# Two-axis L-type welding positioner, 500 kg

## Who needs it
A rental firm lets robot welding cells to fabrication shops by the month. It needs a floor-standing L-type positioner that tilts and turns the work under the robot. Units are often moved, knocked and serviced on site.

## Work and motion
- Payload 500 kg; centre of mass up to 100 mm off the table's axis and 200 mm above its face
- Work up to 1.1 m swing and 400 mm tall
- Tilt at least 160° either way; table at least one full turn; 60°/s on both
- Continuous torque: tilt 1,200 N m, table 600 N m
- A seam point 500 mm from an axis repeats within 0.3 mm

## Safety and surroundings
- Holds its load when power fails
- Tilt overtravel stops the drives without relying on software
- Electrics to IEC 60204-1
- Spatter and grinding dust; no cable exposed on the moving arm
- Returns 400 A of welding current continuously, none of it through bearings

## Must fit
- Robot cabinet: three-phase 200 V servo supply, for motors rated at 3 kW together; M23 connectors; 70–95 mm² welding socket
- The fleet's fixtures: five 18 mm T-slots to DIN 650, Ø100 H7 centring bore, ten M12 holes on Ø280 and twenty on Ø550
- Concrete floors uneven by up to 5 mm

## Limits
- Parked size 1.9 × 1.2 × 1.7 m (length, width, height), fittings included
- Mass 1,250 kg
- 100 machines a year

## The maker
A medium-sized machine builder with turning, milling, plate and sheet work, welding and painting. Nearby suppliers offer castings, forgings, gears, heat treatment, springs, plastics, rubber and drives.

**Design reasoning**

**Where the work sits against the tilt axis**

The payload weighs 4,905 N. With the table on edge and the centre of mass 100 mm off its axis, the table drive holds 4,905 × 0.1 = 490 N m. The tilt torque depends on where I put the face.

My axis is 900 above the floor and the base's deck is at 232, which leaves 668. The deck ends 247 mm short of the table's axis, where the largest work still reaches 491 to each side. If the face lies on the tilt axis, the work's corner swings there at √(491² + 400²) = 633 mm and clears the deck by only 35, and a seam 200 above the face travels on a 200 mm radius, which the robot has to follow. If the face lies 200 below the axis, a low payload alone asks for 981 N m before the arm's own unbalance. I choose 128 below. The corner then swings at 561 over the deck's end and clears it by about 105, and the 200 mm seam travels on a radius of only 72.

The table's axis is 1,400 from the base's rear edge. The cover on the arm's upright ends at 790, so there is 610 mm of swing radius for the 550 needed.

The beam hangs below the axis, and I estimate its remaining unbalance at 400 N m. The worst case is the payload's centre at the face and 100 to one side: √((628 + 400)² + 490²) = 1,139 N m. Four 20 mm steel plates at the top of the upright already help here. They weigh about 55 kg, 500 above the axis, and give 270 N m. Without them the drive would hold about 1,390 N m, and a larger motor would break the 3 kW limit.

**Two drives with a hole through the middle**

The table's cables have to cross the tilt axis out of the spatter, so I want a hollow drive. A worm gear would be simple, but its wear shows directly as lost motion at the seam. I use hollow cycloidal reducers, 35:1, behind a spur pair of 24 and 113 teeth. The pair sets the motor 102.75 mm to one side and brings the ratio to 164.8; with 25 and 112 teeth it would be 156.8, and both axes would fall 2 N m short. The pair's backlash is divided by 35: about 0.16 mm at the gear's 85 mm radius becomes 0.03 mm at 500 mm.

The pinion keeps 3.0 mm of steel between its keyway and the tooth gaps. At the tilt motor's peak of 28.7 N m a tooth carries 1,590 N. I put that at 270 MPa in its root, or 410 with half as much again for the thin rim; the hardened steel endures about 600 under a reversing load. A hub below the teeth would be thinner still, so they run the pinion's whole length.

- Tilt: a 2 kW motor gives 9.55 × 164.8 × 0.8 = 1,259 N m. A 1.5 kW motor at the same speed would give about 940. The reducer is rated at 2,550 N m, and the 16 N m brake holds about 2,640.
- Table: a 1 kW motor gives 4.77 × 164.8 × 0.8 = 629 N m. The reducer is rated at 980 N m, and the 12 N m brake holds about 1,980.
- Speed: 2,000 rpm over 164.8 is 72.8°/s; I set 70.

The reducers' own angular contact bearings carry the arm and the table. On the tilt axis the payload gives 4,905 × 1.06 = 5,200 N m. Arm and table, an estimated 630 kg with their centre 0.53 m out, add some 3,300. That is 8,500 of 12,740 N m. The reducer sits in the 157 mm gap between column and arm, inside a steel drum, which keeps this lever short. The table's bearings see at most about 1,700 of 2,450 N m, with the work nearly on edge.

Nine M16 screws on Ø200 hold the arm, each pulled by about 17 kN at worst. A Ø16 dowel goes in before them. Both are reached through a round opening in the upright.

Both drives share gear housing, gears, cable tube and small seals, so each of these is needed 200 times a year. The gears are 16MnCr5, hobbed, case-hardened and ground in the bore.

**Cables that twist, and current that must not stray**

Five cables pass through the tilt reducer's 50 mm tube, inside a PA6 liner. They twist over 1.3 m between two clamps: 138° a metre at ±180°, for cables made for 180° a metre. A dog on the arm pushes a trip lever, which uncovers a safety switch at 182.5° and stays tripped. The cables would allow 234°, so about 50° remains for stopping. There is no solid stop.

For the welding return, a cable through the table would need a metre of free length even for half a turn either way, and from the table to the beam's clamp there is only about 0.7 m. So I use a brass ring under the table and two Ø36 copper-graphite brushes. At 400 A each carries 200 A over 10.2 cm², about 20 A/cm². Two 70 mm² cables take the current on.

Phenolic laminate separates the table from its reducer: a disc, collars round the screws, strips under their washer plates and a bush round the dowel. Laminate creeps, so I hold the nine M12 screws to 50 N m. That is about 21 kN each, or 36 MPa on the strips. At a friction of 0.15 the joint holds some 1,970 N m when new, against a drive peak of 1,750; once creep has taken 11% of the clamp, that margin is gone. The table's amplifier is limited to 10.6 N m at the motor, so the drive can't push harder than that even if its gears lost nothing. A hard stop by the brake can go beyond the joint's hold; the dowel in its bush then takes the rest. How much clamp lasts, and what the bush can bear, must be worked out before release.

**Boxes from plate**

A cast arm is possible, but iron is less stiff than steel and needs thicker walls for the same deflection, and a pattern over a metre long serves only 100 arms a year. I weld base, column and arm from S235, most of it laser-cut plate. The arm is a closed L of 12 mm plates on 8 mm sides. At the beam's hand hole the payload stresses it by only about 2 MPa, so stiffness rules. The long plates stand 12 past the sides, which gives each fillet weld a ledge.

Weldments move, so each is stress-relieved before its seats are milled. The column's foot and its pad are faced to 23 mm after welding. Eight M16 screws join them; reckoned about the foot's front edge, the rear ones take about 9 kN each. The gear housings and the table's hub are milled from flame-cut blanks.

The faceplate is C45, Ø600 × 40, which takes the outer fixture circle and leaves 10 mm under the 30 mm slots. Fifteen M12 screws hold it to the hub.

Each foot stands on an M16 jack screw over a loose steel pad, with two M12 anchors.

**Putting it together and keeping it running**

The column is screwed to its base from inside, through the connector opening. The tilt reducer goes in from the front; gear housing and motor follow through a 420 × 350 hatch behind. The table drive is built into the arm on the bench. The arm is then slung from its weight shelf and faceplate, run onto the reducer's pilot, dowelled and bolted. The connector plate, counterweights, grease and covers come last.

Worn brushes come out from below after 12 mm of wear. A plain Ø10 pin finds each axis's zero after a motor change.

**Against the brief**

- Payload and its centre: to be tested. By calculation the tilt drive has only 10% in hand at the worst point, and that rests on my estimate of the arm's unbalance, which I have to replace with a sum over the model's parts before release.
- Work size: met, with 60 mm to the upright and about 105 to the deck.
- Travel and speed: met, ±180° and ±360° at 70°/s, for the ±160°, one turn and 60°/s asked.
- Continuous torque: to be tested. By calculation it is 1,259 and 629 N m at an assumed efficiency of 80%; that is enough only if the drives prove at least 77% efficient.
- Repeatability: to be tested; the reducers' lost motion dominates.
- Holding without power: met by the brake ratings, 2,640 N m against 1,139 on the tilt axis and 1,980 against 490 on the table.
- Overtravel: a separate switch is provided; stopping distance to be tested.
- IEC 60204-1: each earth lug has its own screw; the whole to be tested.
- Cables: met, none runs outside the arm. Resistance to dust and spatter is to be tested, since the slip ring is sheltered by the faceplate but not sealed; it needs a skirt that closes the gap to the arm's deck.
- Welding return: the laminate keeps it off the bearings; heating at 400 A is to be tested.
- Supply, sockets and fixture pattern: met, with 2 + 1 = 3 kW at 200 V, M23 and 70–95 mm² sockets, five 18 mm slots, a Ø100 H7 bore, and ten M12 holes on Ø280 and twenty on Ø550.
- Uneven floors: met, about 8 mm of adjustment either way for 5 mm.
- Knocks: not shown; the M23 sockets stand 10 mm past the base's rear edge, and a guard for them has to be designed.
- Size: met, 1,723 × 1,078 × 1,488 mm within 1,900 × 1,200 × 1,700.
- Mass: estimated at 1,030 to 1,130 kg; to be weighed.
- 100 a year: the processes suit it; not costed.

Three more weak spots remain. The screw heads on the arm's lid pass the deck with 23 mm to spare, a crushing point that the cell's guarding must cover. I supply a locking switch for its gate, though it isn't among the model's parts yet: a request to enter makes the cabinet's safety circuit cut both drives and drop both brakes, and the gate opens only after a delay longer than the longest stop, which is to be tested in the cell. The lifting eyes sit over the column and don't balance the whole machine; hooked up whole it would tip nose down. They lift the frame alone and come out once the arm is on, though the model shows them in place, and two caps, still to be drawn, must close their holes.

The empty machine moves whole on forks, through two 160 × 80 tubes that lie across the base's rails. They sit 480 and 980 from its rear edge, 250 to either side of the centre of mass, which I estimate at 730. The tubes cut into the base's sloping sides. With the payload farthest out the front feet carry about 11.6 kN together. If the rails and what is left of the skirts took that alone across a tube's width, they would give 0.014 mm there, at about 46 MPa. The faceplate has no pin hole for fixtures, so they are clocked by a key in a slot.

design.py (build123d, millimetres) builds the pieces and their assembly, and ends with product, the parts list, where each made piece names the folder of its shop programs. Its other words: bodies: what moves as one, the first standing still; joins: how the copies of a body hold; joints: a tree, each at 0 in the pose drawn; holds_by: the pair that keeps a setting, or hand, or load; stops: copies that meet at the end of a range; couples: gears, screws, belts and cables; followers: pushed along until they touch; springs: their two ends; cables: drawn only; order: each copy with the way it comes from, and how far; show: about six seconds of the product at work; stands: false if it is held, hung or bolted down; mounted: what a wall, door or bench holds; pushed: stays until it is moved on; carries: the load of its use; yearly: how many are made in a year; spec: the ratings, loads, sizes and flows of such a product; turn: leaves its place by turning; drives: what moves each axis; tools: tool points with their payload; unit: two parts of one bought reducer or screw; tolerances: datums, sizes and fits that matter, by piece. Part 1 of 4:

FILE: design.py
"""Two-axis L-type welding positioner for 500 kg: a welded base, column and L arm, with a servo and a hollow cycloidal reducer on each axis."""
from math import acos, atan2, cos, degrees, hypot, radians, sin, tan
from types import SimpleNamespace

from build123d import *


# ---------------------------------------------------------------- shop standards
PITCH = {6: 1, 8: 1.25, 10: 1.5, 12: 1.75, 16: 2, 20: 2.5}  # ISO 261 coarse
CLEAR = {6: 6.6, 8: 9, 10: 11, 12: 13.5, 16: 17.5}  # ISO 273 medium
TAP_DRILL = {6: 5, 8: 6.8, 10: 8.5, 12: 10.2, 16: 14, 20: 17.5}
DRILL_POINT, JIG_DRILL_POINT = 140, 118
LEAD_IN, SEAL_LEAD_IN = 0.5, 1.5
PILOT_PLAY, SPIGOT_PLAY = 0.05, 0.07  # the second is the mean of the H8 fits on the reducers' cases and the insulating disc
DOWEL_D, DOWEL_L = 10, 30
DRIVE_DOWEL_D, DRIVE_DOWEL_L, DRIVE_DOWEL_ANGLE = 16, 40, 60  # one in each reducer's output, half its length deep, so many degrees from a group of screws
ZERO_D, ZERO_DEEP = 10, 7  # a plain setting pin, pushed through one link into the next, finds each axis's zero
COVER_T = 3
TOOLING_D, TOOLING_WIDE, TOOLING_SUNK = 13, 16, 5  # counterbores for the screws that hold a ring on the mill
QUENCH_R, SHOULDER_R = 1, 0.6
UP, DOWN = (Align.CENTER, Align.CENTER, Align.MIN), (Align.CENTER, Align.CENTER, Align.MAX)
FROM_LEFT, FROM_FOOT = (Align.MIN, Align.CENTER), (Align.CENTER, Align.MIN)


def polar(radius, angle):
    return radius * cos(radians(angle)), radius * sin(radians(angle))


def circle_of(diameter, angles):
    return [polar(diameter / 2, a) for a in angles]


def spaced(count, first=0):
    return [first + 360 * k / count for k in range(count)]


def grid(xs, ys):
    return [(x, y) for x in xs for y in ys]


def shifted(spots, dx, dy=0):
    return [(x + dx, y + dy) for x, y in spots]


def frame_of(length, width, along, across):
    """Screws round a rectangle: so many along its length and across its width."""
    xs = [length * (k / (along - 1) - 0.5) for k in range(along)]
    ys = [width * (k / (across - 1) - 0.5) for k in range(across)]
    return grid(xs, (ys[0], ys[-1])) + grid((xs[0], xs[-1]), ys[1:-1])


# ---------------------------------------------------------------- axes
AXIS_Z = 900  # tilt axis above the floor
TABLE_X, FACE_Z = 1400, 772
TABLE_POSE = -8

# ---------------------------------------------------------------- base
BASE_L, BASE_W = 1363, 912
SKIRT_Z, SKIRT_H, SKIN_T = 44, 82, 6
DECK_L, DECK_W, DECK_Z, DECK_T = 1153, 546, 232, 10
SLOPE_TOP = DECK_Z - 5.5  # where the slopes' undersides meet the deck's edge
SLOPE_DROP = SLOPE_TOP - SKIRT_Z - SKIRT_H
SIDE_RUN, NOSE_RUN = (BASE_W - DECK_W) / 2, BASE_L - DECK_L
SIDE_FALL, NOSE_FALL = atan2(SLOPE_DROP, SIDE_RUN), atan2(SLOPE_DROP, NOSE_RUN)
BASE_INSIDE = BASE_W - 2 * SKIN_T
RIB_T = 8
BULKHEAD_X = (365, 755, 1140)
BULKHEAD_WINDOW = (380, 80)
TUBE_W, TUBE_H, TUBE_WALL, TUBE_R = 80, 60, 4, 8
RAIL_L = BASE_L - SKIN_T - RIB_T
CROSS_TUBE_L = BASE_INSIDE - 2 * TUBE_W
FORK_X, FORK_W, FORK_H, FORK_WALL, FORK_R = (480, 980), 160, 80, 5, 10  # tubes across the rails take a truck's forks, to either side of the machine's centre of mass
FORK_TOP, FORK_NOTCH = SKIRT_Z + TUBE_H + FORK_H, FORK_W + 0.4
PAD_W, PAD_T, PAD_PROUD = 480, 23, 2  # let into the deck under the column, and faced after welding
JOINT_Z = DECK_Z + PAD_PROUD
FRAME_EARTH_Y, FRAME_EARTH_THREAD = 120, 20  # M10 in the pad's rear edge, for a 70 mm2 bond to the cell's earth
FOOT_W, FOOT_OUT, FOOT_IN, FOOT_T = 116, 74, 40, 20
GUSSET_SPAN, GUSSET_T, GUSSET_H, GUSSET_TOE, GUSSET_TOP = 104, 8, 68, 8, 16  # welded on the outside only, which leaves room for the washers and a socket
ANCHOR_OUT, ANCHOR_PITCH, ANCHOR_L, ANCHOR_WASHER_T = 38, 56, 72, 2.5
ANCHOR_HOLE = 16  # the floor is drilled 14 through foot and pad
JACK_IN, JACK_L = 14, 45
FLOOR_PAD_L, FLOOR_PAD_W, FLOOR_PAD_T, FLOOR_PAD_R = 150, 90, 15, 12

# ---------------------------------------------------------------- column
COLUMN_BACK, COLUMN_FRONT, COLUMN_TOP = 12, 380, 1375
COLUMN_W, FRONT_W = 486, 516
FRONT_T, SIDE_T, BACK_T, TOP_T = 15, 8, 6, 20
COLUMN_FOOT_T, FOOT_PROUD, COLUMN_WASHER_T = 23, 2, 3  # the foot stands below the walls, and is faced after welding
WALL_Z = JOINT_Z + FOOT_PROUD
COLUMN_H, COLUMN_D = COLUMN_TOP - WALL_Z, COLUMN_FRONT - FRONT_T - COLUMN_BACK
COLUMN_INSIDE_W, COLUMN_INSIDE_D = COLUMN_W - 2 * SIDE_T, COLUMN_D - BACK_T
COLUMN_MID = COLUMN_BACK + BACK_T + COLUMN_INSIDE_D / 2
CHAMFER_H, CHAMFER_ANGLE, BACK_BEND_R = 180, 38, 10
CHAMFER_RUN = CHAMFER_H * tan(radians(CHAMFER_ANGLE))
BACK_SETBACK = (BACK_BEND_R + BACK_T) * tan(radians(CHAMFER_ANGLE / 2))
BACK_UPRIGHT, BACK_SLANT = COLUMN_H - CHAMFER_H - BACK_SETBACK, hypot(CHAMFER_H, CHAMFER_RUN) - BACK_SETBACK
TOP_X = COLUMN_BACK + CHAMFER_RUN + BACK_T * cos(radians(CHAMFER_ANGLE))
EYE_X, EYE_Y, EYE_SHIM = 272, 170, 3
COLUMN_BOLTS = grid((-130, -45, 45, 130), (-190, 190))
COLUMN_DOWELS, COLUMN_DOWEL_L = [(-130, -120), (130, 120)], 40
FLOOR_WINDOW = (190, 260)
COLUMN_RIB_Z = (650, 1140)
RIB_WINDOW, RIB_WINDOW_AT = (250, 140), (-25, 140)
DRIVER_HOLE = 30  # over the column's front screws and dowel; the others lie under the windows
HATCH, HATCH_Z = (420, 350), 895  # height and width of the service opening
PANEL, PANEL_Z = (180, 280), 380  # the opening behind the connector plate
COVER_LAP, COVER_SCREW_IN = 24, 12
JIG_HOLE_D, JIG_HOLE_DEEP, JIG_HOLES = 8, 6, circle_of(580, (115, 272))  # blind; they locate the front plate in its welding jig
# Overtravel: near each end of the tilt a dog on the joint ring pushes the finger of a trip lever aside, and a wave washer keeps the lever where it is left.
# Its vane covers the switch up to 180 degrees either way (14 at the lever) and uncovers it at 182.5 (26); at 188 the dog slips past, and the lever stays tripped.
TRIP_ANGLE, TRIP_R, DOG_R, DOG_L, DOG_DEEP = 50, 250, 212, 24, 10
LEVER_R, LEVER_T, LEVER_HUB_D, LEVER_PLAY, FINGER_W, VANE_ANGLE = 45, 6, 26, 0.3, 8, 52
LEVER_POSE = 14
PIVOT_D, PIVOT_L = 10, 25  # ISO 7379 shoulder screw
WAVE_WASHER_ID, WAVE_WASHER_OD, WAVE_WASHER_HIGH = 10.5, 13.5, 2.6  # three turns, crest to crest: 5 high when free, 19 N as fitted
SPACER_D, SPACER_BORE, SPACER_L = 18, 10.2, PIVOT_L - LEVER_T - WAVE_WASHER_HIGH
SWITCH_OUT, SWITCH_L, SWITCH_GAP = 35, 65, 2
TRIP_PIVOT, TRIP_SWITCH, TRIP_DOG = polar(TRIP_R, TRIP_ANGLE), polar(TRIP_R + SWITCH_OUT, TRIP_ANGLE), polar(DOG_R, TRIP_ANGLE + 180)
TILT_ZERO = polar(DOG_R, -45)  # the setting pin goes from inside the column into the joint ring


def cover_screws(opening, along, across):
    return frame_of(*(side + 2 * (COVER_LAP - COVER_SCREW_IN) for side in opening), along, across)


HATCH_SCREWS, PANEL_SCREWS = cover_screws(HATCH, 4, 3), cover_screws(PANEL, 2, 3)

# ---------------------------------------------------------------- arm
ARM_BACK, ARM_INNER, ARM_END = 537, 782, 1667
ARM_BOTTOM, ARM_DECK, ARM_TOP = 355, 654, 1478
ARM_W, ARM_T, ARM_LIP, TIP_LIP, TIP_W = 544, 12, 12, 10, 536
ARM_INSIDE_W = ARM_W - 2 * (ARM_LIP + SIDE_T)
UPRIGHT_INSIDE, BEAM_INSIDE = ARM_INNER - ARM_BACK - 2 * ARM_T, ARM_DECK - ARM_BOTTOM - 2 * ARM_T
UPRIGHT_MID, BEAM_MID = (ARM_BACK + ARM_INNER) / 2, (ARM_BOTTOM + ARM_DECK) / 2
CORNER_ANGLE, HEEL_H, KNEE_H = 50, 85, 94
HEEL_X, HEEL_Z = ARM_BACK + HEEL_H / tan(radians(CORNER_ANGLE)), ARM_BOTTOM + HEEL_H
KNEE_X, KNEE_Z = ARM_INNER + KNEE_H / tan(radians(CORNER_ANGLE)), ARM_DECK + KNEE_H
HEEL_FACE, KNEE_FACE = HEEL_H / sin(radians(CORNER_ANGLE)), KNEE_H / sin(radians(CORNER_ANGLE))
MITRE_UP, MITRE_ALONG = (ARM_T * tan(radians(a / 2)) for a in (90 - CORNER_ANGLE, CORNER_ANGLE))
TIP_X = ARM_END - TIP_LIP - ARM_T
LID_Z, LID_RAIL_W, LID_RAIL_T = ARM_TOP - ARM_T, 40, 15
LID_BOLT_X, LID_BOLT_Y = (-97, 0, 97), 256
ROUND_COVER_D, ROUND_COVER_T, ROUND_OPENING = 280, 8, 236
ROUND_COVER_SCREWS, COUNTERSINK_D = circle_of(256, spaced(18, 90)), 13.6
HEAD_SUNK = COUNTERSINK_D / 2 - 6.72
HUB_OPENING = 250
UPRIGHT_RIB_Z, HUB_WEB_Y = (752, 1040), 140
BEAM_RIB_X, BEAM_WINDOW = (865, 1090), (240, 190)
SEAT_RIB_ROOT, SEAT_RIB_H, SEAT_RIB_TOE = 34, 110, 20
BELLY, BELLY_X = (440, 360), 1370  # service opening under the table drive
HAND_HOLE, HAND_HOLE_X = (150, 240), 975  # under the beam's cable clamp and earth screw
BELLY_FROM, BELLY_TO = HAND_HOLE_X - HAND_HOLE[0] / 2, BELLY_X + BELLY[0] / 2
BELLY_SPAN, BELLY_COVER_X = (BELLY_TO - BELLY_FROM, BELLY[1]), (BELLY_FROM + BELLY_TO) / 2  # one cover shuts both
BELLY_SCREWS = cover_screws(BELLY_SPAN, 5, 3)
SHELF_Z, WEIGHT, WEIGHT_T, WEIGHTS, WEIGHT_BOLT_Y = 1340, (200, 440), 20, 4, 130
WEIGHT_EYES = grid((0,), (-60, 60))  # M10, for the eye bolts that lift a plate
RING_X, RING_D, RING_BORE, RING_T = 408, 450, 400, 15
DRUM_D, DRUM_T = 436, 6
HUB_T, HUB_RECESS, HUB_BORE, HUB_OUTLET_D = 40, 8, 90, 20
HUB_X = ARM_BACK - HUB_T
DRUM_L = HUB_X - RING_X - RING_T

# ---------------------------------------------------------------- drives
# Heights run along the axis toward the output, from the face that the reducer's case is bolted to.
OUTPUT_BOLT_SPREAD = 25
OUTPUT_ANGLES = [group + k * OUTPUT_BOLT_SPREAD for group in spaced(3) for k in (-1, 0, 1)]
CASE_ANGLES = spaced(12, 15)
TILT = SimpleNamespace(  # hollow cycloidal reducer, size 260C
    flange_d=390, flange_t=30, spigot_d=330, spigot_l=17, barrel_top=70, case_bolt=12, case_circle=362, case_thread=24,
    journal_d=270, bearing_d=310, bearing_w=20, bearing_z=(-15, 33), output_d=290, output_z=85, seal_d=320, seal_w=12,
    output_bolt=16, output_circle=200, output_thread=32, gear_z=-50, seat_d=390, stator_l=125)
TURN = SimpleNamespace(  # hollow cycloidal reducer, size 100C
    flange_d=250, flange_t=20, spigot_d=200, spigot_l=20, barrel_top=42, case_bolt=10, case_circle=228, case_thread=18,
    journal_d=150, bearing_d=184, bearing_w=14, bearing_z=(-18, 13), output_d=170, output_z=51, seal_d=190, seal_w=10,
    output_bolt=12, output_circle=140, output_thread=23, gear_z=-42, seat_d=300, stator_l=90)
TILT_DOWEL, TURN_DOWEL = (polar(r.output_circle / 2, DRIVE_DOWEL_ANGLE) for r in (TILT, TURN))
# Grease goes in at the gear housing, through the gears, the cycloid stage and both main bearings, and out from under the output seal:
# on the tilt drive at the top of the output's face, behind the round cover; on the table drive at a boss on the case, under the faceplate.
TILT_UNDER_SEAL, TURN_UNDER_SEAL = ((r.bearing_z[1] + r.bearing_w + r.barrel_top - r.seal_w) / 2 for r in (TILT, TURN))
TILT_OUTLET, OUTLET_BORE, OUTLET_BOSS_W, OUTLET_BOSS_R = polar(TILT.output_circle / 2, 180), 4, 24, 124
SPIGOT_ROOM = 3
REDUCER_RATIO = 35
TILT_SEAT_X = HUB_X + HUB_RECESS - TILT.output_z  # the seat has no neck, so that a torch reaches its weld; its root just shows beside the joint ring
BOSS_D, BOSS_PROUD, BOSS_FLOOR = 252, 4, 30
TURN_SEAT_Z = ARM_DECK + BOSS_PROUD
O_RING_CORD, O_GROOVE_W, O_GROOVE_DEEP = 3, 4, 2.3
THIN_CORD, THIN_GROOVE, THIN_LEAD_IN = 2, (2.7, 1.5), 1  # O-rings under the motor's flange and on the cable tube

# The first stage, the same on both axes: heights run from the reducer's input flange.
MODULE, GEAR_TEETH, PINION_TEETH, PRESSURE_ANGLE, BACKLASH = 1.5, 113, 24, 20, 0.08
SHIFT = 0.6  # added on the pinion and taken off the gear: it thickens the rim over the keyway
MOTOR_OFFSET = MODULE * (GEAR_TEETH + PINION_TEETH) / 2
GEAR_W, GEAR_BORE, GEAR_SHOULDER_D, GEAR_SHOULDER_Z = 16, 70, 86, -20
GEAR_BOLTS, GEAR_COUNTERBORE = circle_of(104, spaced(6)), (11, 7)
INPUT_FLANGE_D, INPUT_FLANGE_T, INPUT_PILOT_L, INPUT_D, INPUT_BORE, INPUT_L = 120, 12, 5, 80, 63, 62
BEARING_D, BEARING_OD, BEARING_W, BEARING_BALL, BEARING_BALLS = 80, 100, 10, 5, 33  # 61816
BEARING_JOURNAL, BEARING_PLAY = BEARING_D + 0.01, 0.025  # k5 at the middle of its band; the mean play in an H7 seat comes off the outer ring
CABLE_TUBE_D, CABLE_TUBE_BORE, CABLE_TUBE_L, CABLE_TUBE_Z = 60, 50, 140, 81
TUBE_FLANGE_D, TUBE_FLANGE_T, TUBE_BOLTS = 86, 6, circle_of(74, spaced(4, 45))
TUBE_SEAL_OD, TUBE_SEAL_W, TUBE_GROOVE_Z, TUBE_TAPER = 80, 8, -9, 4  # DIN 3760; the seal goes on last, over a 20 degree taper
LINER_WALL, LINER_PLAY, LINER_L, LINER_OUT = 1.5, 0.1, 240, 6  # keeps the cables off the steel from the tilt tube's end to the arm's back
HOUSING_D, HOUSING_T, HOUSING_Z, HOUSING_SPIGOT_D, HOUSING_SPIGOT_L = 298, 43, -12, 264, 18
HOUSING_BACK = HOUSING_Z - HOUSING_T
HOUSING_PLAY = 0.3  # the housing centres itself on the gear's bearing; its spigot leads it on before bearing and O-ring meet
HOUSING_LOBE, HOUSING_LOBE_R, HOUSING_BLEND = 136, 12, 15
HOUSING_CIRCLE, HOUSING_THREAD = 282, 16
HOUSING_BOLTS, HOUSING_TOOLING = circle_of(HOUSING_CIRCLE, spaced(8)[1:]), circle_of(HOUSING_CIRCLE, (67.5, 157.5, -157.5, -67.5))
TILT_SEAT_TOOLING = circle_of(TILT.case_circle, spaced(4))
JACKING_HOLES = circle_of(HOUSING_CIRCLE, spaced(2, 101))  # M8, to carry the housing and to push it off squarely
HOUSING_PINS, HOUSING_PIN_DEEP = circle_of(222, spaced(2, 90)), 10  # reamed with the bearing seat; they place the blank for the motor's pilot
TERMINALS = circle_of(200, (140, -140))  # M10, for the welding return's insulators on the table drive
GEAR_ROOM_D, PINION_ROOM_D, HOUSING_LAND_D = 180, 48, 68
BEARING_SEAT_DEEP, SEAL_SEAT_DEEP = 10.5, 8.5
GREASE_INLET, GREASE_D, GREASE_PITCH, GREASE_THREAD, PLUG_RING_T = (-75, 0), 10, 1, 11, 1
MOTOR_SQUARE, MOTOR_FLANGE_T, MOTOR_BODY, MOTOR_PILOT_D, MOTOR_PILOT_L = 130, 12, 124, 110, 6  # 130 servo flange
MOTOR_BOLTS, MOTOR_GLAND_D = circle_of(145, spaced(4, 45)), MOTOR_PILOT_D + 2 * THIN_GROOVE[0]
SHAFT_D, SHAFT_SHOULDER_D, SHAFT_SHOULDER, SHAFT_L = 22, 28, 8, 55
ROTOR_D, BRAKE_L, ENCODER_L, ENCODER_D = 70, 45, 35, 96
POWER_PLUG_Z = -45
KEY_W, KEY_L, KEY_SHAFT_DEEP, KEY_HUB_DEEP, KEY_Z = 6, 40, 3.5, 2.8, 31  # DIN 6885 A
PINION_L = 48  # toothed from end to end; a hub below the teeth would be too thin over the keyway
END_WASHER_D, END_WASHER_T = 30, 3

# ---------------------------------------------------------------- table
FACEPLATE_D, FACEPLATE_T, FACEPLATE_EDGE = 600, 40, 1
SLOTS, SLOT_START, SLOT_W, SLOT_THROAT_W, SLOT_THROAT_H, SLOT_DEEP = 5, 135, 18, 30, 12, 30  # T-slots to DIN 650
SLOT_ANGLES = spaced(SLOTS)
FACEPLATE_BOLTS, FACEPLATE_COUNTERBORE = circle_of(380, [s + a for s in SLOT_ANGLES for a in (18, 36, 54)]), (24, 14)
FIXTURE_HOLES = circle_of(280, spaced(10, 18)) + circle_of(550, spaced(20, 9))
FIXTURE_THREAD = 24
CENTRE_D, CENTRE_DEEP = 100, 10
HEAD_ROOM_D, HEAD_ROOM_H = 184, 21
TABLE_HUB_D, TABLE_HUB_T, TABLE_HUB_RECESS = 416, 22, 3
TABLE_HUB_Z = FACE_Z - FACEPLATE_T - TABLE_HUB_T
INSULATOR_D, INSULATOR_T, INSULATOR_RIM = 182, 4, 5
COLLAR_HOLE, COLLAR_D, COLLAR_BORE, COLLAR_L = 16, 15.8, 12.5, 25.5
STRIP_W, STRIP_T, WASHER_PLATE_W, WASHER_PLATE_T = 33, 3, 28, 4  # the hub's screws are set to 50 N m, which puts 36 MPa on the strips
BUSH_D, BUSH_TIGHT, BUSH_PLAY, BUSH_HOLE = 24, 0.05, 0.05, 25  # insulates the drive dowel in the hub
BUSH_L = INSULATOR_T + TABLE_HUB_T - TABLE_HUB_RECESS
FACEPLATE_DOWEL, FACEPLATE_DOWEL_DEEP = polar(165, 36), 10
TURN_ZERO_R, TURN_ZERO_ANGLE = 154, -69
DECK_ZERO, TABLE_ZERO = polar(TURN_ZERO_R, TURN_ZERO_ANGLE), polar(TURN_ZERO_R, SLOT_ANGLES[-1])  # the setting pin drops through a slot's floor and the hub into the deck
PLUG_COLLAR_D, PLUG_COLLAR_T, PLUG_SEAT_L, PLUG_HOLLOW_D, PLUG_ROOF, PLUG_TIGHT = 106, 4, 16, 80, 14, 0.09
PLUG_H = FACEPLATE_T - CENTRE_DEEP
SLIP_RING_D, SLIP_RING_BORE, SLIP_RING_T, SLIP_EAR_D, SLIP_THREAD = 404, 320, 6, 26, 12
SLIP_SCREWS = circle_of(302, spaced(10, 18))
TRACK_Z = TABLE_HUB_Z - SLIP_RING_T
BRUSH_R, BRUSH_ANGLES = 180, (-50, 50)  # clear of the table seat's weld
BRUSHES = circle_of(2 * BRUSH_R, BRUSH_ANGLES)
HOLDER_D, HOLDER_H, HOLDER_EDGE, HOLDER_X = 76, 46, 2, -10  # its middle lies so far from the brush's
HOLDER_SPIGOT_D, HOLDER_PLAY, HOLDER_THREAD, HOLDER_WASHER_T = 42, 0.3, 18, 1.6
HOLDER_SPIGOT_L = ARM_T - 0.5
HOLDER_BOLTS, CAP_BOLTS = grid((-17,), (-26, 26)), grid((2,), (-28, 28))  # the holder stays on its own screws when the cap comes off
CAP_T, CAP_EAR_D, CAP_BLEND, CAP_BOSS_H, CAP_HOLE = 8, 16, 6, 4, 22  # the cap lets a worn brush out from below; its boss keeps the dust in the guide
DECK_BOLTS = [polar(hypot(x, y), a + degrees(atan2(y, x))) for a in BRUSH_ANGLES for x, y in shifted(HOLDER_BOLTS + CAP_BOLTS, BRUSH_R)]
BRUSH_D, BRUSH_HEAD, BRUSH_WEAR = 36, 36, 12  # 25 A/cm2; worn to its line, it is still guided over 20 mm
SPRING_D, SPRING_WIRE, SPRING_COILS, SPRING_FREE = 30, 2, 4, 46  # 45 N on a new brush, 22 on a worn one
SPRING_SEAT = CAP_BOSS_H - ARM_T
SPRING_FITTED = TRACK_Z - BRUSH_HEAD - ARM_DECK - SPRING_SEAT
BRUSH_GIVE, BRUSH_NECK_D = 3, 25.5  # the neck centres the spring, and lands on the cap
BRUSH_L = BRUSH_HEAD + SPRING_FITTED - BRUSH_GIVE
TERMINAL_H, TERMINAL_AF, TERMINAL_STUD, TERMINAL_THREAD, BRAID_D = 45, 36, 12, 19, 12

# ---------------------------------------------------------------- wiring
BUNDLE_X, CABLE_SLOT = 70, (110, 50)
LOOP_X, LOOP_Z = 215, (318, 450, 580)  # slack that lets the connector plate be drawn out
UPRIGHT_DROP_X, BEAM_CABLE_Z, TWIST_BEND_R = 720, 450, 145  # the length that twists bends at ten diameters of its thickest cable
GROMMET_HOLE, GROMMET_BORE, GROMMET_D, GROMMET_LIP = 64, 52, 76, 3
BRACKET_L, BRACKET_H, BRACKET_T, CLIP_Z = 300, 56, 6, 40
CLIP_D, CLIP_W, CLIP_T, CLIP_LINER, CLIP_SCREW_X, CLIP_END = 28, 15, 1, 1.8, 28, 36  # a size under the bundle, which presses into its rubber lining
CLIP_AXIS = CLIP_D / 2 + CLIP_LINER + CLIP_T
PANEL_X = COLUMN_BACK - COVER_T
SOCKET_Z, POWER_SOCKET_Y, SIGNAL_SOCKET_Y = 335, (-100, -50), (100, 50)  # tilt, table
SOCKET_THREAD, SOCKET_TAIL, SOCKET_FLANGE_D, MATE_D, MATE_L, PLUG_L = 20, 16, 30, 23, 16, 50  # M23 circular connectors
RETURN_Z, RETURN_THREAD, RETURN_FLANGE_D = 420, 32, 46  # welding socket 70-95
NIB_W, NIB_R, NIB_PLAY = 4, 18.5, 0.4  # keeps that socket from turning with its plug
LUG_W, LUG_T, LUG_END, LUG_BARREL, LUG_TUBE = 21, 3.4, 42, 20, 15
RETURN_TAIL, RETURN_CABLE_D = BUNDLE_X - LUG_T - PANEL_X, 14.5
BATTERY, BATTERY_EARS, BATTERY_AT, BATTERY_SCREWS = (22, 58, 18), (86, 4), (-100, CLIP_Z), [(0, -36), (0, 36)]
CELL_D, CELL_L, CELL_AXIS = 14.3, 50.3, 10  # IEC R6
BRACKET_EARTHS = grid((90, 112, 134), (CLIP_Z,))  # one earth wire to a screw, as IEC 60204-1 asks: the arm's, and one from each power socket
SUPPLY_LUG, SUPPLY_STAND_OFF = (6, 12, 0.8, 21.5, 10.5, 4.9), 12  # DIN 46237, for 2.5 mm2; its wire leans away from the bracket's edge
EARTH_LUG, EARTH_WASHER, LUG_WASHER = (6, 12, 1.6, 24, 12, 8), (6.1, 11.8, 1.6), (10.2, 18.1, 2.2)
BRACKET_THREADS = [(CLIP_SCREW_X, CLIP_Z), *BRACKET_EARTHS, *shifted([(y, x) for x, y in BATTERY_SCREWS], *BATTERY_AT)]


# ---------------------------------------------------------------- features
def drill(spots, d, top, depth):
    """Plain holes, down from a height."""
    with Locations(*[(x, y, top) for x, y in spots]):
        Cylinder(d / 2, depth, align=DOWN, mode=Mode.SUBTRACT)


def dowel_holes(spots, d, face, depth, upward=False):
    """Reamed holes with a lead-in, and the drill's point beyond them."""
    point = d / 2 / tan(radians(DRILL_POINT / 2))
    hole = revolve(section((0, 0), (d / 2 + LEAD_IN, 0), (d / 2, -LEAD_IN), (d / 2, -depth - LEAD_IN), (0, -depth - LEAD_IN - point)), Axis.Z, mode=Mode.PRIVATE)
    with Locations(*[Location((x, y, face), (180 * upward, 0, 0)) for x, y in spots]):
        add(hole, mode=Mode.SUBTRACT)


def drilled_depth(thread, depth):
    return depth + 3 * PITCH[thread]


def tap(spots, thread, face, depth, upward=False):
    """Blind threads, with the tap drill's hole and point beyond them."""
    core, deep = TAP_DRILL[thread] / 2, drilled_depth(thread, depth)
    point = core / tan(radians(DRILL_POINT / 2))
    hole = revolve(section((0, 0), (thread / 2, 0), (thread / 2, -depth), (core, -depth), (core, -deep), (0, -deep - point)), Axis.Z, mode=Mode.PRIVATE)
    with Locations(*[Location((x, y, face), (180 * upward, 0, 0)) for x, y in spots]):
        add(hole, mode=Mode.SUBTRACT)


def tooling_holes(spots, top, bottom, d=TOOLING_D):
    sunk, r = TOOLING_SUNK, CLEAR[6] / 2
    floor = sunk + (d / 2 - r) / tan(radians(JIG_DRILL_POINT / 2))
    corners = [(0, top), (d / 2, top), (d / 2, top - sunk), (r, top - floor), (r, bottom + floor), (d / 2, bottom + sunk), (d / 2, bottom), (0, bottom)]
    hole = revolve(section(*corners), Axis.Z, mode=Mode.PRIVATE)
    with Locations(*spots):
        add(hole, mode=Mode.SUBTRACT)


def section(*corners):
    """Half the section of a round piece, as (radius, height) corners."""
    with BuildSketch(Plane.XZ, mode=Mode.PRIVATE) as half:
        Polygon(*corners, align=None)
    return half.sketch


def holes(spots, d):
    """Round holes in a plate's sketch."""
    with Locations(*spots):
        Circle(d / 2, mode=Mode.SUBTRACT)


def window(size, at=(0, 0), corner=20):
    with Locations(at):
        RectangleRounded(*size, corner, mode=Mode.SUBTRACT)


def both_sides(*half):
    """An outline from its right half."""
    return [*half, *[(-x, y) for x, y in reversed(half)]]


def rims(part, d, z):
    """The round edge of that diameter at that height."""
    return [e for e in part.edges().filter_by(GeomType.CIRCLE) if abs(e.radius - d / 2) < 0.001 and abs(e.arc_center.Z - z) < 0.001]


def involute_teeth(teeth, shift):
    """The outline of a spur gear, with a tooth on +x."""
    pitch_r = MODULE * teeth / 2
    base_r, root_r, tip_r = pitch_r * cos(radians(PRESSURE_ANGLE)), pitch_r + (shift - 1.25) * MODULE, pitch_r + (shift + 1) * MODULE
    start_r = max(base_r, root_r)

    def half_angle(r):
        roll, at_pitch = acos(min(base_r / r, 1)), radians(PRESSURE_ANGLE)
        return 90 / teeth + degrees((1 + 2 * shift / teeth) * tan(at_pitch) - at_pitch - tan(roll) + roll - BACKLASH / (2 * pitch_r))

    edges, flank = [], (start_r, (start_r + tip_r) / 2, tip_r)
    for a in spaced(teeth):
        rising, falling = ([polar(r, a + side * half_angle(r)) for r in flank] for side in (-1, 1))
        before, after = (polar(root_r, a + side * half_angle(root_r)) for side in (-1, 1))
        following = polar(root_r, a + 360 / teeth - half_angle(root_r))
        arcs = (rising, (rising[-1], polar(tip_r, a), falling[-1]), falling[::-1], (after, polar(root_r, a + 180 / teeth), following))
        edges += [Edge.make_three_point_arc(*arc) for arc in arcs]
        if root_r < start_r:
            edges += [Edge.make_line(before, rising[0]), Edge.make_line(falling[0], after)]
    return Face(Wire(edges))


# ---------------------------------------------------------------- base
def make_base_deck():
    with BuildPart() as deck:
        with BuildSketch():
            Rectangle(DECK_L, DECK_W, align=FROM_LEFT)
            Rectangle(BULKHEAD_X[0], PAD_W, align=FROM_LEFT, mode=Mode.SUBTRACT)
        extrude(amount=DECK_T)
    return deck.part


def make_column_pad():
    with BuildPart() as pad:
        with BuildSketch():
            with Locations((-COLUMN_MID, 0)):
                Rectangle(BULKHEAD_X[0], PAD_W, align=FROM_LEFT)
            holes(COLUMN_BOLTS, 16)
            holes(COLUMN_DOWELS, DOWEL_D)
        extrude(amount=PAD_T)
        with Locations(Location((-COLUMN_MID, FRAME_EARTH_Y, PAD_T / 2), (0, -90, 0))):
            tap([(0, 0)], 10, 0, FRAME_EARTH_THREAD)
    return pad.part


def under_the_skin():
    """The corners of the base's section under deck and slope, from the skirt's lower edge."""
    top = DECK_Z - DECK_T
    return (BASE_INSIDE / 2, SKIRT_H + SKIN_T * tan(SIDE_FALL)), (DECK_W / 2 + (SLOPE_TOP - top) / tan(SIDE_FALL), top - SKIRT_Z)


def make_base_rear_plate():
    with BuildPart() as plate:
        with BuildSketch():
            Polygon(*both_sides((BASE_INSIDE / 2, 0), *under_the_skin()), align=None)
            with Locations((0, JOINT_Z - PAD_T - SKIRT_Z)):
                Rectangle(PAD_W, PAD_T, align=FROM_FOOT, mode=Mode.SUBTRACT)
        extrude(amount=RIB_T)
    return plate.part


def make_bulkhead():
    with BuildPart() as plate:
        with BuildSketch():
            Polygon(*both_sides((CROSS_TUBE_L / 2, 0), (CROSS_TUBE_L / 2, TUBE_H), (BASE_INSIDE / 2, TUBE_H), *under_the_skin()), align=None)
            with Locations((0, SKIRT_H)):
                SlotOverall(*BULKHEAD_WINDOW, mode=Mode.SUBTRACT)
        extrude(amount=RIB_T)
    return plate.part


def box_tube(length):
    with BuildPart() as tube:
        with BuildSketch(Plane.YZ):
            RectangleRounded(TUBE_W, TUBE_H, TUBE_R)
            RectangleRounded(TUBE_W - 2 * TUBE_WALL, TUBE_H - 2 * TUBE_WALL, TUBE_R - TUBE_WALL, mode=Mode.SUBTRACT)
        extrude(amount=length / 2, both=True)
        drill([(0, 0)], CLEAR[6], 0, TUBE_H)  # vent
    return tube.part


def make_base_rail():
    return box_tube(RAIL_L)


def make_cross_tube():
    return box_tube(CROSS_TUBE_L)


def make_fork_pocket():
    with BuildPart() as pocket:
        with BuildSketch(Plane.YZ):
            RectangleRounded(FORK_W, FORK_H, FORK_R)
            RectangleRounded(FORK_W - 2 * FORK_WALL, FORK_H - 2 * FORK_WALL, FORK_R - FORK_WALL, mode=Mode.SUBTRACT)
        extrude(amount=BASE_W / 2, both=True)
    return pocket.part


def make_side_skirt():
    with BuildPart() as skirt:
        Box(BASE_L, SKIRT_H, SKIN_T, align=Align.MIN)
        with Locations(*[(x, TUBE_H, 0) for x in FORK_X]):
            Box(FORK_NOTCH, SKIRT_H - TUBE_H, SKIN_T, align=(Align.CENTER, Align.MIN, Align.MIN), mode=Mode.SUBTRACT)
    return skirt.part


def make_nose_skirt():
    with BuildPart() as skirt:
        Box(BASE_INSIDE, SKIRT_H, SKIN_T, align=(Align.CENTER, Align.MIN, Align.MIN))
    return skirt.part


def make_side_slope():
    width = hypot(SIDE_RUN, SLOPE_DROP)
    with BuildPart() as slope:
        with BuildSketch():
            Polygon((0, 0), (DECK_L, 0), (BASE_L, width), (0, width), align=None)
            with Locations(*[(x, width) for x in FORK_X]):
                Rectangle(FORK_NOTCH, width - (SLOPE_TOP - FORK_TOP) / sin(SIDE_FALL), align=(Align.CENTER, Align.MAX), mode=Mode.SUBTRACT)
        extrude(amount=SKIN_T)
    return slope.part


def make_nose_slope():
    with BuildPart() as slope:
        with BuildSketch():
            Polygon(*both_sides((DECK_W / 2, 0), (BASE_W / 2, hypot(NOSE_RUN, SLOPE_DROP))), align=None)
        extrude(amount=SKIN_T)
    return slope.part


ANCHORS = grid((-ANCHOR_PITCH / 2, ANCHOR_PITCH / 2), (0,))


def make_foot_plate():
    with BuildPart() as foot:
        with BuildSketch():
            with Locations((0, ANCHOR_OUT - FOOT_OUT)):
                Rectangle(FOOT_W, FOOT_OUT + FOOT_IN, align=FROM_FOOT)
            holes([(0, JACK_IN)], 16)
            holes(ANCHORS, ANCHOR_HOLE)
        extrude(amount=FOOT_T)
    return foot.part


def make_foot_gusset():
    with BuildPart() as gusset:
        with BuildSketch():
            Polygon((0, 0), (FOOT_OUT, 0), (FOOT_OUT, GUSSET_TOE), (GUSSET_TOP, GUSSET_H), (0, GUSSET_H), align=None)
        extrude(amount=GUSSET_T)
    return gusset.part


def make_floor_pad():
    with BuildPart() as pad:
        with BuildSketch():
            RectangleRounded(FLOOR_PAD_L, FLOOR_PAD_W, FLOOR_PAD_R)
            holes(ANCHORS, ANCHOR_HOLE)
        extrude(amount=FLOOR_PAD_T)
    return pad.part


# ---------------------------------------------------------------- column
def make_column_front():
    with BuildPart() as front:
        with BuildSketch():
            with Locations((0, WALL_Z - AXIS_Z)):
                Rectangle(FRONT_W, COLUMN_H, align=FROM_FOOT)
            holes([(0, 0)], TILT.seat_d + 0.4)
            holes([TRIP_SWITCH], 12)  # M12 x 1
            holes([TRIP_PIVOT], 8)
            holes([TILT_ZERO], ZERO_D)
        extrude(amount=FRONT_T)
        drill(JIG_HOLES, JIG_HOLE_D, FRONT_T, JIG_HOLE_DEEP)
    return front.part


def make_trip_lever():
    with BuildPart() as lever:
        with BuildSketch():
            with BuildLine():
                vane = CenterArc((0, 0), LEVER_R, -VANE_ANGLE / 2, VANE_ANGLE)
                Polyline(vane @ 1, (0, 0), vane @ 0)
            make_face()
            Circle(LEVER_HUB_D / 2)
            with Locations((-LEVER_R / 2, 0)):
                SlotOverall(LEVER_R, FINGER_W)
            holes([(0, 0)], PIVOT_D + LEVER_PLAY)
        extrude(amount=LEVER_T)
    return lever.part


def make_lever_spacer():
    return sleeve(SPACER_BORE, SPACER_D, SPACER_L)


def make_column_side():
    with BuildPart() as side:
        with BuildSketch():
            Polygon((0, 0), (COLUMN_D, 0), (COLUMN_D, COLUMN_H), (CHAMFER_RUN, COLUMN_H), (0, COLUMN_H - CHAMFER_H), align=None)
        extrude(amount=SIDE_T)
    return side.part


def make_column_top():
    with BuildPart() as top:
        with BuildSketch():
            with Locations((TOP_X - EYE_X, 0)):
                Rectangle(COLUMN_FRONT - FRONT_T - TOP_X, COLUMN_INSIDE_W, align=FROM_LEFT)
            holes(grid((0,), (-EYE_Y, EYE_Y)), 20)
        extrude(amount=TOP_T)
    return top.part


def make_column_foot():
    with BuildPart() as foot:
        with BuildSketch():
            Rectangle(COLUMN_INSIDE_D, COLUMN_INSIDE_W)
            window(FLOOR_WINDOW)
            holes(COLUMN_BOLTS, CLEAR[16])
            holes(COLUMN_DOWELS, DOWEL_D)
        extrude(amount=COLUMN_FOOT_T)
    return foot.part


def make_column_rib():
    with BuildPart() as rib:
        with BuildSketch():
            Rectangle(COLUMN_INSIDE_D, COLUMN_INSIDE_W)
            for side in (-1, 1):
                window(RIB_WINDOW, (RIB_WINDOW_AT[0], side * RIB_WINDOW_AT[1]))
            with Locations((BUNDLE_X + CLIP_AXIS - COLUMN_MID, 0)):
                SlotOverall(*CABLE_SLOT, mode=Mode.SUBTRACT)
            holes(COLUMN_BOLTS[-2:] + COLUMN_DOWELS[-1:], DRIVER_HOLE)
        extrude(amount=RIB_T)
    return rib.part


BACK_SCREWS = shifted(HATCH_SCREWS, HATCH_Z - WALL_Z) + shifted(PANEL_SCREWS, PANEL_Z - WALL_Z)


def make_column_back():
    outer = BACK_BEND_R + BACK_T
    with BuildPart() as back:
        with BuildSketch():
            Rectangle(BACK_UPRIGHT, COLUMN_INSIDE_W, align=FROM_LEFT)
            window(HATCH, (HATCH_Z - WALL_Z, 0))
            window(PANEL, (PANEL_Z - WALL_Z, 0))
            holes(BACK_SCREWS, 6)
        extrude(amount=BACK_T)
        revolve(back.faces().sort_by(Axis.X)[-1], Axis((BACK_UPRIGHT, 0, outer), (0, -1, 0)), CHAMFER_ANGLE)
        extrude(back.faces().filter_by(GeomType.PLANE).sort_by(Axis.X)[-1], amount=BACK_SLANT)
    return back.part


def sheet_cover(opening, screws):
    with BuildSketch(mode=Mode.PRIVATE) as cover:
        RectangleRounded(*(side + 2 * COVER_LAP for side in opening), COVER_SCREW_IN)
        holes(screws, CLEAR[6])
    return cover.sketch


def make_column_cover():
    with BuildPart() as cover:
        extrude(sheet_cover(HATCH, HATCH_SCREWS), amount=COVER_T)
    return cover.part


def on_panel(z, y):
    return z - PANEL_Z, -y


def make_connector_plate():
    with BuildPart() as plate:
        extrude(sheet_cover(PANEL, PANEL_SCREWS), amount=COVER_T)
        drill([on_panel(SOCKET_Z, y) for y in POWER_SOCKET_Y + SIGNAL_SOCKET_Y], SOCKET_THREAD + 0.4, COVER_T, COVER_T)
        drill([on_panel(RETURN_Z, 0)], RETURN_THREAD + 0.4, COVER_T, COVER_T)
        with Locations(on_panel(RETURN_Z, 0)):
            Box(NIB_R + NIB_PLAY, NIB_W + NIB_PLAY, COVER_T, align=(Align.MIN, Align.CENTER, Align.MIN), mode=Mode.SUBTRACT)
    return plate.part


def make_cable_bracket():
    with BuildPart() as bracket:
        with BuildSketch():
            Rectangle(BRACKET_L, BRACKET_H, align=FROM_FOOT)
            holes(BRACKET_THREADS, 6)
        extrude(amount=BRACKET_T)
    return bracket.part


def seat_depth(drive):
    return -drive.gear_z - HOUSING_Z


def make_tilt_seat():
    depth = seat_depth(TILT)
    with BuildPart() as seat:
        Cylinder(TILT.seat_d / 2, depth, align=DOWN)
        drill([(0, 0)], TILT.spigot_d, 0, TILT.spigot_l + SPIGOT_ROOM)
        drill([(0, 0)], HOUSING_SPIGOT_D, 0, depth)
        chamfer(rims(seat, TILT.spigot_d, 0) + rims(seat, HOUSING_SPIGOT_D, -depth), SEAL_LEAD_IN)
        tap(circle_of(TILT.case_circle, CASE_ANGLES), TILT.case_bolt, 0, TILT.case_thread)
        tap(HOUSING_BOLTS, 8, -depth, HOUSING_THREAD, upward=True)
        tooling_holes(TILT_SEAT_TOOLING, 0, -depth, TOOLING_WIDE)
    return seat.part


# ---------------------------------------------------------------- arm
def make_arm_back():
    with BuildPart() as back:
        with BuildSketch():
            with Locations((0, HEEL_Z - AXIS_Z)):
                Rectangle(ARM_W, LID_Z - HEEL_Z, align=FROM_FOOT)
            holes([(0, 0)], HUB_OPENING)
        extrude(amount=ARM_T)
    return back.part


def make_arm_inner_plate():
    with BuildPart() as plate:
        with BuildSketch():
            with Locations((0, KNEE_Z - AXIS_Z)):
                Rectangle(ARM_W, LID_Z - KNEE_Z, align=FROM_FOOT)
            holes([(0, 0)], ROUND_OPENING)
            holes(ROUND_COVER_SCREWS, 6)
        extrude(amount=ARM_T)
    return plate.part


def make_arm_deck():
    with BuildPart() as deck:
        with BuildSketch():
            with Locations((KNEE_X - TABLE_X, 0)):
                Rectangle(ARM_END - KNEE_X, ARM_W, align=FROM_LEFT)
            holes([(0, 0)], BOSS_D + 0.4)
            holes(BRUSHES, HOLDER_SPIGOT_D + 0.4)
            holes(DECK_BOLTS, CLEAR[6])
        extrude(amount=ARM_T)
        dowel_holes([DECK_ZERO], ZERO_D, ARM_T, ZERO_DEEP)
    return deck.part


def make_arm_bottom():
    with BuildPart() as bottom:
        with BuildSketch():
            with Locations((HEEL_X - BELLY_COVER_X, 0)):
                Rectangle(ARM_END - HEEL_X, ARM_W, align=FROM_LEFT)
            window(BELLY, (BELLY_X - BELLY_COVER_X, 0))
            window(HAND_HOLE, (HAND_HOLE_X - BELLY_COVER_X, 0))
            holes(BELLY_SCREWS, 6)
        extrude(amount=ARM_T)
    return bottom.part


def make_arm_tip():
    with BuildPart() as tip:
        Box(TIP_W, BEAM_INSIDE, ARM_T, align=UP)
    return tip.part


# Heel and knee lie across the arm; their bevels meet the square edges of the plates beside them.
BEVEL_UPPER, BEVEL_LOWER = ARM_T / tan(radians(CORNER_ANGLE)), ARM_T * tan(radians(CORNER_ANGLE))
HEEL_SECTION = [(0, 0), (HEEL_FACE, 0), (HEEL_FACE - BEVEL_LOWER, ARM_T), (BEVEL_UPPER, ARM_T)]
KNEE_SECTION = [(0, ARM_T), (-ARM_T * cos(radians(CORNER_ANGLE)), ARM_T * (1 - sin(radians(CORNER_ANGLE)))), (-MITRE_UP, 0), (KNEE_FACE + MITRE_ALONG, 0),
                (KNEE_FACE + ARM_T * sin(radians(CORNER_ANGLE)), ARM_T * (1 - cos(radians(CORNER_ANGLE)))), (KNEE_FACE, ARM_T)]


def corner_strip(corners):
    with BuildPart() as strip:
        with BuildSketch(Plane.YZ):
            Polygon(*corners, align=None)
        extrude(amount=ARM_W / 2, both=True)
    return strip.part


def make_heel():
    return corner_strip(HEEL_SECTION)


def make_knee():
    return corner_strip(KNEE_SECTION)


def make_arm_side():
    back, inner, bottom, deck, top = ARM_BACK + ARM_T, ARM_INNER - ARM_T, ARM_BOTTOM + ARM_T, ARM_DECK - ARM_T, LID_Z - LID_RAIL_T
    corners = [(back, top), (back, HEEL_Z + MITRE_UP), (HEEL_X + MITRE_ALONG, bottom), (TIP_X, bottom), (TIP_X, deck),
               (KNEE_X - MITRE_ALONG, deck), (inner, KNEE_Z - MITRE_UP), (inner, top)]
    with BuildPart() as side:
        with BuildSketch():
            Polygon(*shifted(corners, -ARM_BACK, -ARM_BOTTOM), align=None)
        extrude(amount=SIDE_T)
    return side.part


def make_upright_rib():
    with BuildPart() as rib:
        with BuildSketch():
            Rectangle(UPRIGHT_INSIDE, ARM_INSIDE_W)
            holes([(UPRIGHT_DROP_X - UPRIGHT_MID, 0)], GROMMET_HOLE)
        extrude(amount=RIB_T)
    return rib.part


def make_hub_web():
    with BuildPart() as web:
        Box(UPRIGHT_INSIDE, UPRIGHT_RIB_Z[1] - UPRIGHT_RIB_Z[0] - RIB_T, RIB_T, align=(Align.CENTER, Align.MIN, Align.MIN))
    return web.part


def make_beam_rib():
    with BuildPart() as rib:
        with BuildSketch():
            Rectangle(ARM_INSIDE_W, BEAM_INSIDE)
            SlotOverall(*BEAM_WINDOW, mode=Mode.SUBTRACT)
        extrude(amount=RIB_T)
    return rib.part


def make_seat_rib():
    reach = (ARM_INSIDE_W - TURN.seat_d) / 2
    with BuildPart() as rib:
        with BuildSketch():
            Polygon((0, 0), (0, -SEAT_RIB_ROOT), (reach - SEAT_RIB_TOE, -SEAT_RIB_H), (reach, -SEAT_RIB_H), (reach, 0), align=None)
        extrude(amount=ARM_T)
    return rib.part


WEIGHT_BOLTS = grid((0,), (-WEIGHT_BOLT_Y, WEIGHT_BOLT_Y))


def make_weight_shelf():
    with BuildPart() as shelf:
        with BuildSketch():
            Rectangle(UPRIGHT_INSIDE, ARM_INSIDE_W)
            holes(WEIGHT_BOLTS, 16)
        extrude(amount=WEIGHT_T)
    return shelf.part


def make_counterweight():
    with BuildPart() as weight:
        with BuildSketch():
            RectangleRounded(*WEIGHT, 10)
            holes(WEIGHT_BOLTS, CLEAR[16])
            holes(WEIGHT_EYES, 10)
        extrude(amount=WEIGHT_T)
    return weight.part


def make_lid_rail():
    with BuildPart() as rail:
        with BuildSketch():
            with Locations((0, LID_BOLT_Y - ARM_W / 2)):
                Rectangle(UPRIGHT_INSIDE, LID_RAIL_W, align=FROM_FOOT)
            holes(grid(LID_BOLT_X, (0,)), 10)
        extrude(amount=LID_RAIL_T)
    return rail.part


LID_BOLTS = grid(LID_BOLT_X, (-LID_BOLT_Y, LID_BOLT_Y))


def make_lid():
    with BuildPart() as lid:
        with BuildSketch():
            Rectangle(ARM_INNER - ARM_BACK, ARM_W)
            holes(LID_BOLTS, CLEAR[10])
        extrude(amount=ARM_T)
    return lid.part


def make_round_cover():
    with BuildPart() as cover:
        Cylinder(ROUND_COVER_D / 2, ROUND_COVER_T, align=UP)
        with Locations(*[(x, y, ROUND_COVER_T) for x, y in ROUND_COVER_SCREWS]):
            CounterSinkHole(CLEAR[6] / 2, COUNTERSINK_D / 2, counter_sink_angle=90)
    return cover.part


def make_belly_cover():
    with BuildPart() as cover:
        extrude(sheet_cover(BELLY_SPAN, BELLY_SCREWS), amount=COVER_T)
    return cover.part


def make_arm_hub():
    with BuildPart() as hub:
        Cylinder(DRUM_D / 2, HUB_T, align=UP)
        drill([(0, 0)], TILT.output_d, HUB_RECESS, HUB_RECESS)
        drill([(0, 0)], HUB_BORE, HUB_T, HUB_T)
        chamfer(rims(hub, TILT.output_d, 0) + rims(hub, HUB_BORE, HUB_T), SEAL_LEAD_IN)
        drill(circle_of(TILT.output_circle, OUTPUT_ANGLES), CLEAR[16], HUB_T, HUB_T)
        drill([TILT_OUTLET], HUB_OUTLET_D, HUB_T, HUB_T)
        dowel_holes([TILT_DOWEL], DRIVE_DOWEL_D, HUB_T, HUB_T)
    return hub.part


def make_guard_drum():
    with BuildPart() as drum:
        with BuildSketch():
            Circle(DRUM_D / 2)
            Circle(DRUM_D / 2 - DRUM_T, mode=Mode.SUBTRACT)
        extrude(amount=DRUM_L)
    return drum.part


def make_joint_ring():
    with BuildPart() as ring:
        with BuildSketch():
            Circle(RING_D / 2)
            Circle(RING_BORE / 2, mode=Mode.SUBTRACT)
        extrude(amount=RING_T)
        dowel_holes([TRIP_DOG], DOWEL_D, 0, DOG_DEEP, upward=True)
        dowel_holes([TILT_ZERO], ZERO_D, 0, ZERO_DEEP, upward=True)
    return ring.part

def make_table_seat():
    depth, boss = seat_depth(TURN), BOSS_PROUD + ARM_T
    with BuildPart() as seat:
        Cylinder(BOSS_D / 2, boss, align=DOWN)
        with Locations((0, 0, -boss)):
            Cylinder(TURN.seat_d / 2, depth - boss, align=DOWN)
        drill([(0, 0)], TURN.spigot_d, 0, depth)
        drill([(0, 0)], HOUSING_SPIGOT_D, -BOSS_FLOOR, depth)
        chamfer(rims(seat, TURN.spigot_d, 0) + rims(seat, HOUSING_SPIGOT_D, -depth), SEAL_LEAD_IN)
        tap(circle_of(TURN.case_circle, CASE_ANGLES), TURN.case_bolt, 0, TURN.case_thread)
        tap(HOUSING_BOLTS, 8, -depth, HOUSING_THREAD, upward=True)
        tooling_holes(HOUSING_TOOLING, -boss, -depth)
    return seat.part


# ---------------------------------------------------------------- first stage of both drives
HOUSING_TOP = HOUSING_Z + HOUSING_SPIGOT_L
HOUSING_GROOVE_Z = HOUSING_Z + 5


def housing_outline():
    with BuildSketch(mode=Mode.PRIVATE) as outline:
        Circle(HOUSING_D / 2)
        with Locations((MOTOR_OFFSET, 0)):
            RectangleRounded(HOUSING_LOBE, HOUSING_LOBE, HOUSING_LOBE_R)
        fillet([v for v in outline.vertices() if abs(hypot(v.X, v.Y) - HOUSING_D / 2) < 0.01 and v.X > 0], HOUSING_BLEND)
    return outline.sketch


def make_gear_housing():
    spigot_d = HOUSING_SPIGOT_D - HOUSING_PLAY
    motor = [(MOTOR_OFFSET, 0)]
    with BuildPart() as housing:
        extrude(Pos(0, 0, HOUSING_BACK) * housing_outline(), amount=HOUSING_T)
        with Locations((0, 0, HOUSING_Z)):
            Cylinder(spigot_d / 2, HOUSING_SPIGOT_L, align=UP)
        chamfer(rims(housing, spigot_d, HOUSING_TOP), LEAD_IN)
        with BuildSketch(Plane.XZ):
            with Locations((spigot_d / 2, HOUSING_GROOVE_Z)):
                Rectangle(2 * O_GROOVE_DEEP, O_GROOVE_W)
        revolve(axis=Axis.Z, mode=Mode.SUBTRACT)
        drill([(0, 0)], GEAR_ROOM_D, HOUSING_TOP, HOUSING_TOP - GEAR_SHOULDER_Z)
        drill([(0, 0)], BEARING_OD, GEAR_SHOULDER_Z, BEARING_SEAT_DEEP)
        drill([(0, 0)], HOUSING_LAND_D, 0, -HOUSING_BACK)
        drill([(0, 0)], TUBE_SEAL_OD, HOUSING_BACK + SEAL_SEAT_DEEP, SEAL_SEAT_DEEP)
        drill(motor, PINION_ROOM_D, HOUSING_TOP, HOUSING_TOP - HOUSING_BACK)
        drill(motor, MOTOR_PILOT_D, HOUSING_BACK + MOTOR_PILOT_L + 0.5, HOUSING_T)
        drill(motor, MOTOR_GLAND_D, HOUSING_BACK + THIN_GROOVE[1], HOUSING_T)
        chamfer(rims(housing, BEARING_OD, GEAR_SHOULDER_Z) + rims(housing, TUBE_SEAL_OD, HOUSING_BACK) + rims(housing, MOTOR_PILOT_D, HOUSING_BACK + THIN_GROOVE[1]), LEAD_IN)
        drill(HOUSING_BOLTS, CLEAR[8], HOUSING_Z, HOUSING_T)
        tap(shifted(MOTOR_BOLTS, MOTOR_OFFSET), 8, HOUSING_BACK, HOUSING_THREAD, upward=True)
        tap(TERMINALS, 10, HOUSING_BACK, HOUSING_THREAD, upward=True)
        drill(JACKING_HOLES, 8, HOUSING_Z, HOUSING_T)
        drill(JACKING_HOLES, CLEAR[8], HOUSING_Z, HOUSING_T - HOUSING_THREAD)
        dowel_holes(HOUSING_PINS, DOWEL_D, HOUSING_TOP, HOUSING_PIN_DEEP)
        drill([GREASE_INLET], GREASE_D - GREASE_PITCH, GEAR_SHOULDER_Z, HOUSING_T)
        drill([GREASE_INLET], GREASE_D, HOUSING_BACK + GREASE_THREAD, GREASE_THREAD)
        tooling_holes(HOUSING_TOOLING, HOUSING_Z, HOUSING_BACK)
    return housing.part


GEAR_HUB_END = GEAR_SHOULDER_Z - BEARING_W


def make_centre_gear():
    with BuildPart() as gear:
        Cylinder(INPUT_FLANGE_D / 2, GEAR_W, align=DOWN)
        Cylinder(GEAR_SHOULDER_D / 2, -GEAR_SHOULDER_Z, align=DOWN)
        Cylinder(BEARING_JOURNAL / 2, -GEAR_HUB_END, align=DOWN)
        fillet(rims(gear, GEAR_SHOULDER_D, -GEAR_W), QUENCH_R)
        fillet(rims(gear, BEARING_JOURNAL, GEAR_SHOULDER_Z), SHOULDER_R)
        drill([(0, 0)], GEAR_BORE, 0, -GEAR_HUB_END)
        chamfer(rims(gear, BEARING_JOURNAL, GEAR_HUB_END) + rims(gear, GEAR_BORE, 0), LEAD_IN)
        drill(GEAR_BOLTS, CLEAR[6], 0, GEAR_W)
        drill(GEAR_BOLTS, GEAR_COUNTERBORE[0], GEAR_COUNTERBORE[1] - GEAR_W, GEAR_COUNTERBORE[1])
        teeth = involute_teeth(GEAR_TEETH, -SHIFT).make_holes([Wire.make_circle(INPUT_FLANGE_D / 2)])
        extrude(Rot(0, 0, 180 / GEAR_TEETH) * teeth, amount=GEAR_W, dir=(0, 0, -1))  # a gap on +x, where the pinion has a tooth
    return gear.part


def make_pinion():
    with BuildPart() as pinion:
        extrude(Pos(0, 0, PINION_L) * involute_teeth(PINION_TEETH, SHIFT), amount=PINION_L, dir=(0, 0, -1))
        drill([(0, 0)], SHAFT_D, PINION_L, PINION_L)
        chamfer(rims(pinion, SHAFT_D, 0), LEAD_IN)
        Box(SHAFT_D / 2 + KEY_HUB_DEEP, KEY_W, PINION_L, align=(Align.MIN, Align.CENTER, Align.MIN), mode=Mode.SUBTRACT)
    return pinion.part


def make_cable_tube():
    with BuildPart() as tube:
        Cylinder(TUBE_FLANGE_D / 2, TUBE_FLANGE_T, align=UP)
        Cylinder(CABLE_TUBE_D / 2, CABLE_TUBE_L, align=DOWN)
        fillet(rims(tube, CABLE_TUBE_D, 0), SHOULDER_R)
        drill([(0, 0)], CABLE_TUBE_BORE, TUBE_FLANGE_T, CABLE_TUBE_L + TUBE_FLANGE_T)
        chamfer(rims(tube, CABLE_TUBE_BORE, -CABLE_TUBE_L) + rims(tube, CABLE_TUBE_BORE, TUBE_FLANGE_T), SEAL_LEAD_IN)
        r, end = CABLE_TUBE_D / 2, -CABLE_TUBE_L
        revolve(section((r - SEAL_LEAD_IN, end), (r, end), (r, end + TUBE_TAPER)), Axis.Z, mode=Mode.SUBTRACT)
        revolve(groove(CABLE_TUBE_D, TUBE_GROOVE_Z, *THIN_GROOVE), Axis.Z, mode=Mode.SUBTRACT)
        drill(TUBE_BOLTS, CLEAR[6], TUBE_FLANGE_T, TUBE_FLANGE_T)
    return tube.part


def make_tube_liner():
    return sleeve(CABLE_TUBE_BORE - LINER_PLAY - 2 * LINER_WALL, CABLE_TUBE_BORE - LINER_PLAY, LINER_L)


# ---------------------------------------------------------------- table
TABLE_BOLTS = circle_of(TURN.output_circle, OUTPUT_ANGLES)
HUB_REAMED = [(TURN_DOWEL, BUSH_D), (FACEPLATE_DOWEL, DOWEL_D), (TABLE_ZERO, ZERO_D)]
